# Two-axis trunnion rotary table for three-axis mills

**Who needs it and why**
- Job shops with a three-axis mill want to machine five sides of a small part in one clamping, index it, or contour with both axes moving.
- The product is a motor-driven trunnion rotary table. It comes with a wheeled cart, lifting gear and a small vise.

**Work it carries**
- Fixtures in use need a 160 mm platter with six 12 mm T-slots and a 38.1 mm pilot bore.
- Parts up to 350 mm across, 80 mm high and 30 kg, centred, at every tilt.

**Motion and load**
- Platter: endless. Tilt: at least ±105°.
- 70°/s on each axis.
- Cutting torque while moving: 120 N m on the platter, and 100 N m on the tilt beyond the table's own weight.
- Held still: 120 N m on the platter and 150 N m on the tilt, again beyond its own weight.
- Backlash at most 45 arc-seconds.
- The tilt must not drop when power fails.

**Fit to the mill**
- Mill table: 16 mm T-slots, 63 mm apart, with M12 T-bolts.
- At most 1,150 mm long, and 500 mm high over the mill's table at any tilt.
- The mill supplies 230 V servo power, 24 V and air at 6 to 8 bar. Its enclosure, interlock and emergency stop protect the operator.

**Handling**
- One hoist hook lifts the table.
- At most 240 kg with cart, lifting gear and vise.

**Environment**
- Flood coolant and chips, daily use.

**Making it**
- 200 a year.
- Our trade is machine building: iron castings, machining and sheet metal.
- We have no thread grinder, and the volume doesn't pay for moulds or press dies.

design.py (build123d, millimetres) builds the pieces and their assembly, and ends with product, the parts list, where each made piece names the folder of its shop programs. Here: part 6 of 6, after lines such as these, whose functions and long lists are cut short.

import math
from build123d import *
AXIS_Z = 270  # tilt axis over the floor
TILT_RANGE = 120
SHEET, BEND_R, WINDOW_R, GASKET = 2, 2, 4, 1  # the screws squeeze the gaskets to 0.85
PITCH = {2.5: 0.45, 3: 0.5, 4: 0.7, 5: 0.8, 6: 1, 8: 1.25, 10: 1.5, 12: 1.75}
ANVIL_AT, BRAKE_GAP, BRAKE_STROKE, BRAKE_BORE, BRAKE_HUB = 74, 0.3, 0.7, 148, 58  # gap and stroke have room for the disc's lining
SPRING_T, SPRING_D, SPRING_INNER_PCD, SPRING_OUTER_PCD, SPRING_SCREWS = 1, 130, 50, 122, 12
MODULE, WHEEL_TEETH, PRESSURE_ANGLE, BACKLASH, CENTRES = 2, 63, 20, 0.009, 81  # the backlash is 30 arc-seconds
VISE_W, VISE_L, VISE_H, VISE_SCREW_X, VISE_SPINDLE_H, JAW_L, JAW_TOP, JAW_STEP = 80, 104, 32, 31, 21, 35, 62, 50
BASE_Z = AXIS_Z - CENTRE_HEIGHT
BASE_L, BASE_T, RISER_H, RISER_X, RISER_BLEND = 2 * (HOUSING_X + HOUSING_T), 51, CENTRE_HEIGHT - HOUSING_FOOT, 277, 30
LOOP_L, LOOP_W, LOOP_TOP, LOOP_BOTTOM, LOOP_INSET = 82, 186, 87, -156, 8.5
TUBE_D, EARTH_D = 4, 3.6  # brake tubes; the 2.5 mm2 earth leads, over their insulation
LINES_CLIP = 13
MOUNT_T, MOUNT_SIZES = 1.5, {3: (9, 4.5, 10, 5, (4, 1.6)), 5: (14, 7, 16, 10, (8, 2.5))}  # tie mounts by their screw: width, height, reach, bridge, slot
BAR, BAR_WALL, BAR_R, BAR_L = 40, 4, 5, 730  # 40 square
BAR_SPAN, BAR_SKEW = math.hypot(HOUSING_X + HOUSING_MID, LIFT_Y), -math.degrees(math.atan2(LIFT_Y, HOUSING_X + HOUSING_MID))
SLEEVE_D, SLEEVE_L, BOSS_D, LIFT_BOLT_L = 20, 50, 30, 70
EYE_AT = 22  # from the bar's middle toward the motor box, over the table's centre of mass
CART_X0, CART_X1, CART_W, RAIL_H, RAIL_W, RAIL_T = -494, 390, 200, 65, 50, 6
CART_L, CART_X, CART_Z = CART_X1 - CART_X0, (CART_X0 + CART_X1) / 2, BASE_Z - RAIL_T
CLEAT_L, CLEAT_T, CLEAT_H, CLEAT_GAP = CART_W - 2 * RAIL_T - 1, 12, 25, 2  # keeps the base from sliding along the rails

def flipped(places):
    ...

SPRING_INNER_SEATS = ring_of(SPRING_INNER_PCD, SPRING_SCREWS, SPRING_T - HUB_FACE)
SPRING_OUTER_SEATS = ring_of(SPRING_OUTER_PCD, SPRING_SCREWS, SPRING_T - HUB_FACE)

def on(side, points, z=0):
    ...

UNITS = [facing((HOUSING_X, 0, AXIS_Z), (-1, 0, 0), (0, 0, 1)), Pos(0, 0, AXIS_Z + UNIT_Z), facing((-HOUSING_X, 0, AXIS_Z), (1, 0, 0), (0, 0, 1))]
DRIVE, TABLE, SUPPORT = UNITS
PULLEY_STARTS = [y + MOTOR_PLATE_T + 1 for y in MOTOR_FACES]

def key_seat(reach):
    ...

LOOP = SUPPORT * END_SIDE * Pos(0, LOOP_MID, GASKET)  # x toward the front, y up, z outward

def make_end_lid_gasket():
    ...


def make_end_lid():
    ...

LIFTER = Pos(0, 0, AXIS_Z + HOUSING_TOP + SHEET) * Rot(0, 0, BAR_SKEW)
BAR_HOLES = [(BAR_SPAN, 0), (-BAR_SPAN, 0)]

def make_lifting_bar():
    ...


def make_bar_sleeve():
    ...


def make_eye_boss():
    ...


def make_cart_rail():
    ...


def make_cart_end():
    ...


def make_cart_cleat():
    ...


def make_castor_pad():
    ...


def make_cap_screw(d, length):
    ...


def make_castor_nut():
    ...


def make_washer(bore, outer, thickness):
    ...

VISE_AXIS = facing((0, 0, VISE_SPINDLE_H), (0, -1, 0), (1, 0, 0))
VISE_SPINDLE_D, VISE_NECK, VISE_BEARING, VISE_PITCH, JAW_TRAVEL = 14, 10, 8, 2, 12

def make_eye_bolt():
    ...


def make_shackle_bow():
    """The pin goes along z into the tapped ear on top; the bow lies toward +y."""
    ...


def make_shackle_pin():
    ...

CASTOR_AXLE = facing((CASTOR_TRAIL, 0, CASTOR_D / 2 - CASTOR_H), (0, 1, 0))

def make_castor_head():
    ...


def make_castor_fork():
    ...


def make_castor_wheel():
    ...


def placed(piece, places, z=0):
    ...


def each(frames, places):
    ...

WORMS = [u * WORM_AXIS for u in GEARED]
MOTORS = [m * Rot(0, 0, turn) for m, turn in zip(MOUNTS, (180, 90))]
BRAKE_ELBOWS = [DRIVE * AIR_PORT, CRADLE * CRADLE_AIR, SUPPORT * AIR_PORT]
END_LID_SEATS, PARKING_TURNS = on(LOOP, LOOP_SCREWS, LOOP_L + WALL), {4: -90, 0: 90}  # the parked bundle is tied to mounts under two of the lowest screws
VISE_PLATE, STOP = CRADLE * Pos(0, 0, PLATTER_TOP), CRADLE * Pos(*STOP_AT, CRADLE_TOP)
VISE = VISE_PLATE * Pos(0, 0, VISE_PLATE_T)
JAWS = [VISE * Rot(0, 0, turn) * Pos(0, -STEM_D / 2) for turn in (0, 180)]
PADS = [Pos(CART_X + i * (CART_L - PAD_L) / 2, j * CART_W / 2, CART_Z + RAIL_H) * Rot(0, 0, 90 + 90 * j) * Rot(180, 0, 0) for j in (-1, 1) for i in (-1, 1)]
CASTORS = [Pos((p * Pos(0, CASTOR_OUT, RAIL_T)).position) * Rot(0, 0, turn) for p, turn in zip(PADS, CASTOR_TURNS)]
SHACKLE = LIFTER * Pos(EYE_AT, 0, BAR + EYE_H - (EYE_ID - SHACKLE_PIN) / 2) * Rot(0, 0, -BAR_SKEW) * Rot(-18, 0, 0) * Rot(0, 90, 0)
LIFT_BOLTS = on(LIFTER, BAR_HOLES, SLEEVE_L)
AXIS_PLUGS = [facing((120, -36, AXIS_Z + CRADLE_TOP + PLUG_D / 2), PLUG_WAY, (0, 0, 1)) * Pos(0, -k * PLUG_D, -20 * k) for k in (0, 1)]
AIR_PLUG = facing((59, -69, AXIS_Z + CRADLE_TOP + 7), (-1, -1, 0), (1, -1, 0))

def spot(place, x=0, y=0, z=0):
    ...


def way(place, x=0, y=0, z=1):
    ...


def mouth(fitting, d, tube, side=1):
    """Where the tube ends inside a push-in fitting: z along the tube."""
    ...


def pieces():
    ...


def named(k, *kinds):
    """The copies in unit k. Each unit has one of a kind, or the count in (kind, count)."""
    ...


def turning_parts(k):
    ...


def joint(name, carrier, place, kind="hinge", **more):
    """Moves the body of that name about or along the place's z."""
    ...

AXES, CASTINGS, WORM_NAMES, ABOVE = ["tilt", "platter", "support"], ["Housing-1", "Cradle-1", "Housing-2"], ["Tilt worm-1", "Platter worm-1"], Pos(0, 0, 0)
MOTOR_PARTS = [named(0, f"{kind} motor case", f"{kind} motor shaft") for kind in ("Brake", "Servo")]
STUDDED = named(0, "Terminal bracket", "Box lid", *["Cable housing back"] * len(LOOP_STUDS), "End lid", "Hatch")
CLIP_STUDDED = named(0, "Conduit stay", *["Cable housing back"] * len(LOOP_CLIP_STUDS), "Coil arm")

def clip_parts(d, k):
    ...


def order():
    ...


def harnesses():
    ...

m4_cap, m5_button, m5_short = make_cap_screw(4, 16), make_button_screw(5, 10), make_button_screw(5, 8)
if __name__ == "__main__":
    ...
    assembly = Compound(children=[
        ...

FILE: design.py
        LOOP * Pos(0, 0, LOOP_L) * make_end_lid_gasket(),  # End lid gasket-1
        LOOP * Pos(0, 0, LOOP_L + GASKET) * make_end_lid(),  # End lid-1
        *placed(m5_button, [seat * Pos(0, 0, MOUNT_T * (k in PARKING_TURNS)) for k, seat in enumerate(END_LID_SEATS)]),  # End lid screw
        # lifting bar
        LIFTER * make_lifting_bar(),  # Lifting bar-1
        *placed(make_bar_sleeve(), on(LIFTER, BAR_HOLES)),  # Bar sleeve
        LIFTER * Pos(EYE_AT, 0) * make_eye_boss(),  # Eye boss-1
        *placed(make_cap_screw(12, LIFT_BOLT_L), LIFT_BOLTS),  # Lifting bolt
        LIFTER * Pos(EYE_AT, 0, BAR) * Rot(0, 0, 90 - BAR_SKEW) * make_eye_bolt(),  # Eye bolt-1
        SHACKLE * make_shackle_bow(),  # Shackle bow-1
        SHACKLE * make_shackle_pin(),  # Shackle pin-1
        # cart
        *placed(make_cart_rail(), [Pos(CART_X, 0, CART_Z) * Rot(0, 0, turn) * Pos(0, -CART_W / 2) for turn in (0, 180)]),  # Cart rail
        *placed(make_cart_end(), [Pos(CART_X, 0, CART_Z) * Rot(0, 0, turn) * Pos(0, -CART_L / 2) for turn in (-90, 90)]),  # Cart end
        Pos(-(BASE_L + CLEAT_T) / 2 - CLEAT_GAP, 0, BASE_Z) * Rot(0, 0, 90) * make_cart_cleat(),  # Cart cleat-1
        *placed(make_castor_pad(), PADS),  # Castor pad
        *placed(make_castor_head(), CASTORS),  # Castor head
        *placed(make_castor_fork(), CASTORS),  # Castor fork
        *placed(make_castor_wheel(), each(CASTORS, [CASTOR_AXLE])),  # Castor wheel
        *placed(make_washer(10.5, 20, 2), CASTORS, RAIL_T),  # Castor washer
        *placed(make_castor_nut(), CASTORS, RAIL_T + 2),  # Castor nut
    ])

    hoisted, aside, plugs = 140, 320, {"platter plug": "Axis plug-2", "tilt plug": "Axis plug-1", "air plug": "Air plug-1"}
    unscrewed, carriers = 360 * hoisted / PITCH[12], ["frame", "cradle", "frame"]
    bolts_out = {"lifting bolt 1": unscrewed, "lifting bolt 2": unscrewed}
    bar_off, brakes = {**bolts_out, "lifting bar": hoisted}, [f"{axis} brake" for axis in AXES]
    plugs_off = dict.fromkeys(plugs, aside)  # no axis has power while the plugs lie on the cradle
    product = {
        "name": "Trunnion rotary table, 160 mm platter",
        "yearly": 200,
        "pieces": pieces(),
        "bodies": {
            "frame": ["Base-1"],
            "cradle": turning_parts(0) + turning_parts(2)
            + named(0, "Cradle", ("Trunnion flange", 2), ("Cheek dowel", 2), ("Flange screw", 12), ("Flange O-ring", 2), ("Cheek shim", 2), ("Cheek screw", 12), ("Cradle gasket", 2), ("Cradle cover", 2),
                    ("Cradle cover screw", 24), "Seal carrier", "Carrier O-ring", "Brake seal", "Air port plug", ("Lifting thread plug", 2), "Dipstick plug", "Servo motor case", "Cable bush", "Bush insert",
                    "Coil arm", ("Coil arm screw", 2), ("Tie mount screw", 2))
            + ["Clip stud-4", "Clip nut-4", "Cable clip screw-3", "Tie mount-4", "Tie mount-5"] + clip_parts(LINES_CLIP, 1) + clip_parts(LINES_CLIP, 2)
            + named(1, "Platter seal", "Platter O-ring") + named(2, "Platter seal", "Platter O-ring")
            + named(1, "Worm cap", "Cap O-ring", "Main bearing outer ring", "Bearing retainer", ("Retainer screw", 8), "Retainer O-ring", "Hub seal", "Home switch", "Home switch nut",
                    "Drain plug", "Spring disc", ("Hub screw", SPRING_SCREWS), "Brake cover", "Brake cover O-ring", ("Brake cover screw", 12), "Tail seal", "Brake elbow",
                    "Thrust eccentric", ("Thrust eccentric screw", 4), ("Thrust bearing outer ring", 2), "Ring nut",
                    "Needle eccentric", ("Needle eccentric screw", 4), "Eccentric O-ring", "Needle bearing cup", "Needle bearing rollers", "Worm seal",
                    "Motor plate", ("Motor plate washer", 3), ("Motor plate bolt", 3), ("Motor screw", 4), "Timing belt", "Earth terminal", "Earth screw"),
            "platter": turning_parts(1) + named(0, "Platter", ("Platter screw", 6), "Platter seal", "Platter O-ring", "Vise plate", ("T-nut", 4), ("Vise plate screw", 4),
                                                "Vise body", ("Vise screw", 2), "Workpiece"),
            "stop bracket": named(0, "Stop bracket", ("Stop screw", 2)),
            "vise spindle": ["Vise spindle-1"],
            **{f"vise jaw {k + 1}": named(k, "Vise jaw") for k in range(2)},
            **{f"{AXES[k]} worm": [WORM_NAMES[k]] + named(k, ("Thrust bearing inner ring", 2), "Worm lock nut", "Worm pulley", "Pulley key", "Pulley set screw") for k in range(2)},
            **{f"{AXES[k]} rotor": MOTOR_PARTS[k][1:] + named(k, "Motor pulley") + named(2 + k, "Pulley set screw") for k in range(2)},
            "lifting bar": named(0, "Lifting bar", ("Bar sleeve", 2), "Eye boss", "Eye bolt"),
            "shackle": named(0, "Shackle bow", "Shackle pin"),
            **{f"lifting bolt {k + 1}": named(k, "Lifting bolt") for k in range(2)},
            **{name: [plug] for name, plug in plugs.items()},
            **{f"{AXES[k]} brake": named(k, "Brake piston", "Piston outer O-ring", "Piston inner O-ring", ("Piston screw", SPRING_SCREWS)) for k in range(3)},
            **{f"castor {part} {k + 1}": named(k, f"Castor {part}") for k in range(4) for part in ("fork", "wheel")},
        },
        # Anaerobic compound seals the threads of home switches, taper plugs and cheek screws, and locks the ring nuts and all screws in turning parts
        "joins": [
            *[["Box hood-1", other, "weld"] for other in named(0, "Box back", "Box floor", "Box frame", "Hatch frame")],
            *[["Terminal bracket-1", other, "weld"] for other in named(0, "Box back", "Box floor", ("Rail stud", 2))],
            ["Socket bracket-1", "Box back-1", "weld"],
            *[[clamp, "DIN rail-1", "clamp"] for clamp in named(0, ("End clamp", 2))],
            *[["Box frame-1", other, "weld"] for other in named(0, "Box back", "Box floor")],
            ["Box floor-1", "Box back-1", "weld"], ["Cable housing front-1", "Cable housing rear-1", "weld"],
            *[[f"Cable housing {wall}-1", f"Cable housing {end}-1", "weld"] for wall in ("front", "rear") for end in ("back", "frame")],
            *[["Motor cup-1", other, "weld"] for other in named(0, "Box back", "Motor cup end")],
            *[[f"Earth stud-{k + 1}", sheet, "weld"] for k, sheet in enumerate(STUDDED)],
            *[[f"Clip stud-{k + 1}", sheet, "weld"] for k, sheet in enumerate(CLIP_STUDDED)],
            *[[bush, "Lifting bar-1", "weld"] for bush in named(0, ("Bar sleeve", 2), "Eye boss")],
            *[[other, f"Cart rail-{k + 1}", "weld"] for k in range(2) for other in named(0, ("Cart end", 2), "Cart cleat") + named(k, ("Castor pad", 2))],
            *[["Base-1", rail, "rests"] for rail in named(0, ("Cart rail", 2))],
            *[[dowel, "Base-1", "press"] for dowel in named(0, ("Housing dowel", 4))],
            *[[*named(k, "Cheek dowel", "Trunnion flange"), "press"] for k in range(2)],
            *[[f"Worm cap-{k + 1}", CASTINGS[k], "press"] for k in range(3)], ["Bore plug-1", "Housing-2", "press"],
            *[[*named(k, *pair), "press"] for k in range(3) for pair in (("Hub seal", "Bearing retainer"), ("Tail seal", "Brake cover"))],  # sold oversize, drawn nominal
            *[[*named(k, kind, "Needle eccentric"), "press"] for k in range(2) for kind in ("Needle bearing cup", "Worm seal")],  # sold oversize, drawn nominal
            *[[*named(k, "Conduit insert", "Conduit gland"), "press"] for k in range(2)],  # squeezed by the gland's cap nut
            ["Seal carrier-1", "Cradle-1", "press"], ["Brake seal-1", "Seal carrier-1", "press"],
            ["Cable bush-1", "Spindle-3", "press"], ["Bush insert-1", "Cable bush-1", "press"],
            *[[*named(k, "Home magnet", "Spindle"), "glue"] for k in range(2)],
        ],
        "joints": [
            {"name": "tilt", "type": "hinge", "on": "frame", "moves": "cradle", "at": [0, 0, AXIS_Z], "axis": [1, 0, 0], "range": [-TILT_RANGE, TILT_RANGE], "after": {**bar_off, **plugs_off}},  # the control's limits; no hard stops
            joint("platter", "cradle", TABLE, after=plugs_off),
            *[joint(f"{AXES[k]} worm", carrier, WORMS[k]) for k, carrier in enumerate(carriers[:2])],
            *[joint(f"{AXES[k]} rotor", carrier, flipped(MOTORS)[k]) for k, carrier in enumerate(carriers[:2])],
            *[joint(f"{AXES[k]} brake", carrier, UNITS[k], "slide", range=[0, BRAKE_STROKE]) for k, carrier in enumerate(carriers)],
            joint("vise spindle", "platter", VISE * VISE_AXIS, range=[0, 360 * JAW_TRAVEL / VISE_PITCH], holds_by=["Vise spindle-1", "Vise body-1"]),
            *[joint(f"vise jaw {k + 1}", "platter", p * VISE_AXIS, "slide", range=[0, JAW_TRAVEL]) for k, p in enumerate(JAWS)],
            joint("lifting bar", "frame", LIFTER, "slide", range=[0, hoisted], comes_out=True, lifts_off=True, after=bolts_out),
            joint("shackle", "lifting bar", SHACKLE, slack=True),
            *[joint(f"lifting bolt {k + 1}", "frame", p, "screw", pitch=PITCH[12], range=[0, unscrewed], comes_out=True)
              for k, p in enumerate(LIFT_BOLTS)],  # free after ten turns, then lifted with the bar
            *[joint(name, "frame", p, "slide", axis=[-0.3, -1, 0.6], range=[0, aside], loose=True, after=dict.fromkeys(list(plugs)[:k], aside))
              for k, (name, p) in enumerate(zip(plugs, [*AXIS_PLUGS[::-1], AIR_PLUG]))],  # they lie on the parked cradle, and are lifted off with the bundle
            joint("stop bracket", "frame", STOP, "slide", axis=[0, -1, 0], range=[0, aside], loose=True),
            *[joint(f"castor fork {k + 1}", "frame", p) for k, p in enumerate(CASTORS)],
            *[joint(f"castor wheel {k + 1}", f"castor fork {k + 1}", p * CASTOR_AXLE) for k, p in enumerate(CASTORS)],
        ],
        "stops": [{"joint": f"{AXES[k]} brake", "at": 0, "between": named(k, "Brake piston", "Brake cover")} for k in range(3)],
        "couples": [
            *[{"follows": f"{AXES[k]} worm", "drive": AXES[k], "ratio": sense * WHEEL_TEETH, "between": [WORM_NAMES[k], f"Worm wheel-{k + 1}"]} for k, sense in enumerate((-1, 1))],
            *[{"follows": f"{AXES[k]} rotor", "drive": f"{AXES[k]} worm", "between": named(k, "Motor pulley", "Worm pulley"), "belt": f"Timing belt-{k + 1}"} for k in range(2)],
            *[{"follows": f"vise jaw {k}", "drive": "vise spindle", "ratio": VISE_PITCH / 360, "between": [f"Vise jaw-{k}", "Vise spindle-1"], "unit": True}
              for k in (1, 2)],  # one jaw runs on a right-hand thread, the other on a left-hand one
        ],
        "bends": [named(k, "Brake disc", "Brake piston") for k in range(3)],
        "springs": [{"copy": f"Spring disc-{k + 1}", "from": [carriers[k], spot(u * SPRING_INNER_SEATS[0])], "to": [f"{AXES[k]} brake", spot(u * SPRING_OUTER_SEATS[0])]} for k, u in enumerate(UNITS)],
        # Creeping, at friction 0.10: 4.3 N m x 2 x 0.97 x 63 x 0.34 = 179 N m, less 8 for seals and wipers; the amplifiers limit the platter to 136 and the tilt's peak to 203.
        # At 6.9 bar a piston gives 10.05 kN, less 0.33 for the spring disc, 0.10 for the brake disc and 0.12 for its O-rings: 9.5 kN.
        # The platter's dry brake holds 2 x 0.15 x 9.5 kN x 72 mm = 205 N m (177 at 6 bar); the tilt's two, in oil at 0.10, hold 274 N m (236 at 6 bar).
        # Without power the tilt motor's spring brake holds the cradle: 4 N m x 126 = 504 N m against 52 out of balance.
        "drives": [{"joint": AXES[k], "by": MOTOR_PARTS[k], "rated": rated, "peak": peak, "speed": 80, "brake": braked} for k, (rated, peak, braked) in enumerate(((169, 203, True), (136, 136, False)))]
        + [{"joint": f"{AXES[k]} brake", "by": named(k, "Brake cover", "Brake piston"), "rated": 10000, "peak": 15000, "speed": 2} for k in range(3)],  # at 6.9 and 10.3 bar
        "tools": [{"on": "Platter-1", "at": spot(VISE, z=JAW_STEP), "payload_kg": 36}],
        "fills": [{"in": casting, "of": "mineral oil", "litres": litres} for casting, litres in zip(CASTINGS, (0.28, 0.17, 0.6))],
        "harnesses": harnesses(),
        "order": order(),
        "show": [
            {"move": {**bar_off, **plugs_off, "stop bracket": aside}, "seconds": 0.8},
            {"move": {"tilt": 90}, "seconds": 1.2},
            {"move": {"platter": 90}, "seconds": 1.2},
            {"move": {"tilt": -TILT_RANGE / 2, "platter": 240}, "seconds": 2},
            {"move": {"tilt": 0, "platter": 360}, "seconds": 1.5},
            {"move": dict.fromkeys(brakes, BRAKE_STROKE), "seconds": 0.3},
        ],
        "spec": {
            "grams": 217000,
            "size": [1058, None, 450],  # on its cart, with the lifting bar
            "volts": 230, "watts": 1800,
            "mates": [["Platter-1", "T-slot 12"], *[[plate, "servo 80 input"] for plate in named(0, ("Motor plate", 2))],
                      *[[name, "keyed shaft 16", spot(w, z=key_seat(reach).position.Z), way(w, z=-1)] for name, w, reach in zip(WORM_NAMES, WORMS, PULLEY_STARTS)],
                      *[[name, "shaft seat 7204"] for name in WORM_NAMES], ["Thrust eccentric-1", "housing seat 7204"]],
            "flows": [{"of": "air", "bar": 6.9, "in": spot(mouth(elbow, 5, TUBE_D)), "out": spot(elbow, z=-deep), "bore": 2} for elbow, deep in zip(BRAKE_ELBOWS, (11.5, 20, 11.5))],
            # Torques at the spindles: the cradle's weight takes up to 52 N m of the tilt's when empty, 34 with its payload
            "work": [{"drive": "tilt rotor", "by": "motor", "out": "tilt", "travel": 2 * TILT_RANGE, "newtons": 169000, "rated": 4300},
                     {"drive": "platter rotor", "by": "motor", "out": "platter", "travel": 360, "newtons": 136000, "rated": 4300}],
            "loads": [{"on": "Platter-1", "newtons": 353}, {"joint": "tilt", "newton_metres": 203}, {"joint": "platter", "newton_metres": 136}],
        },
    }
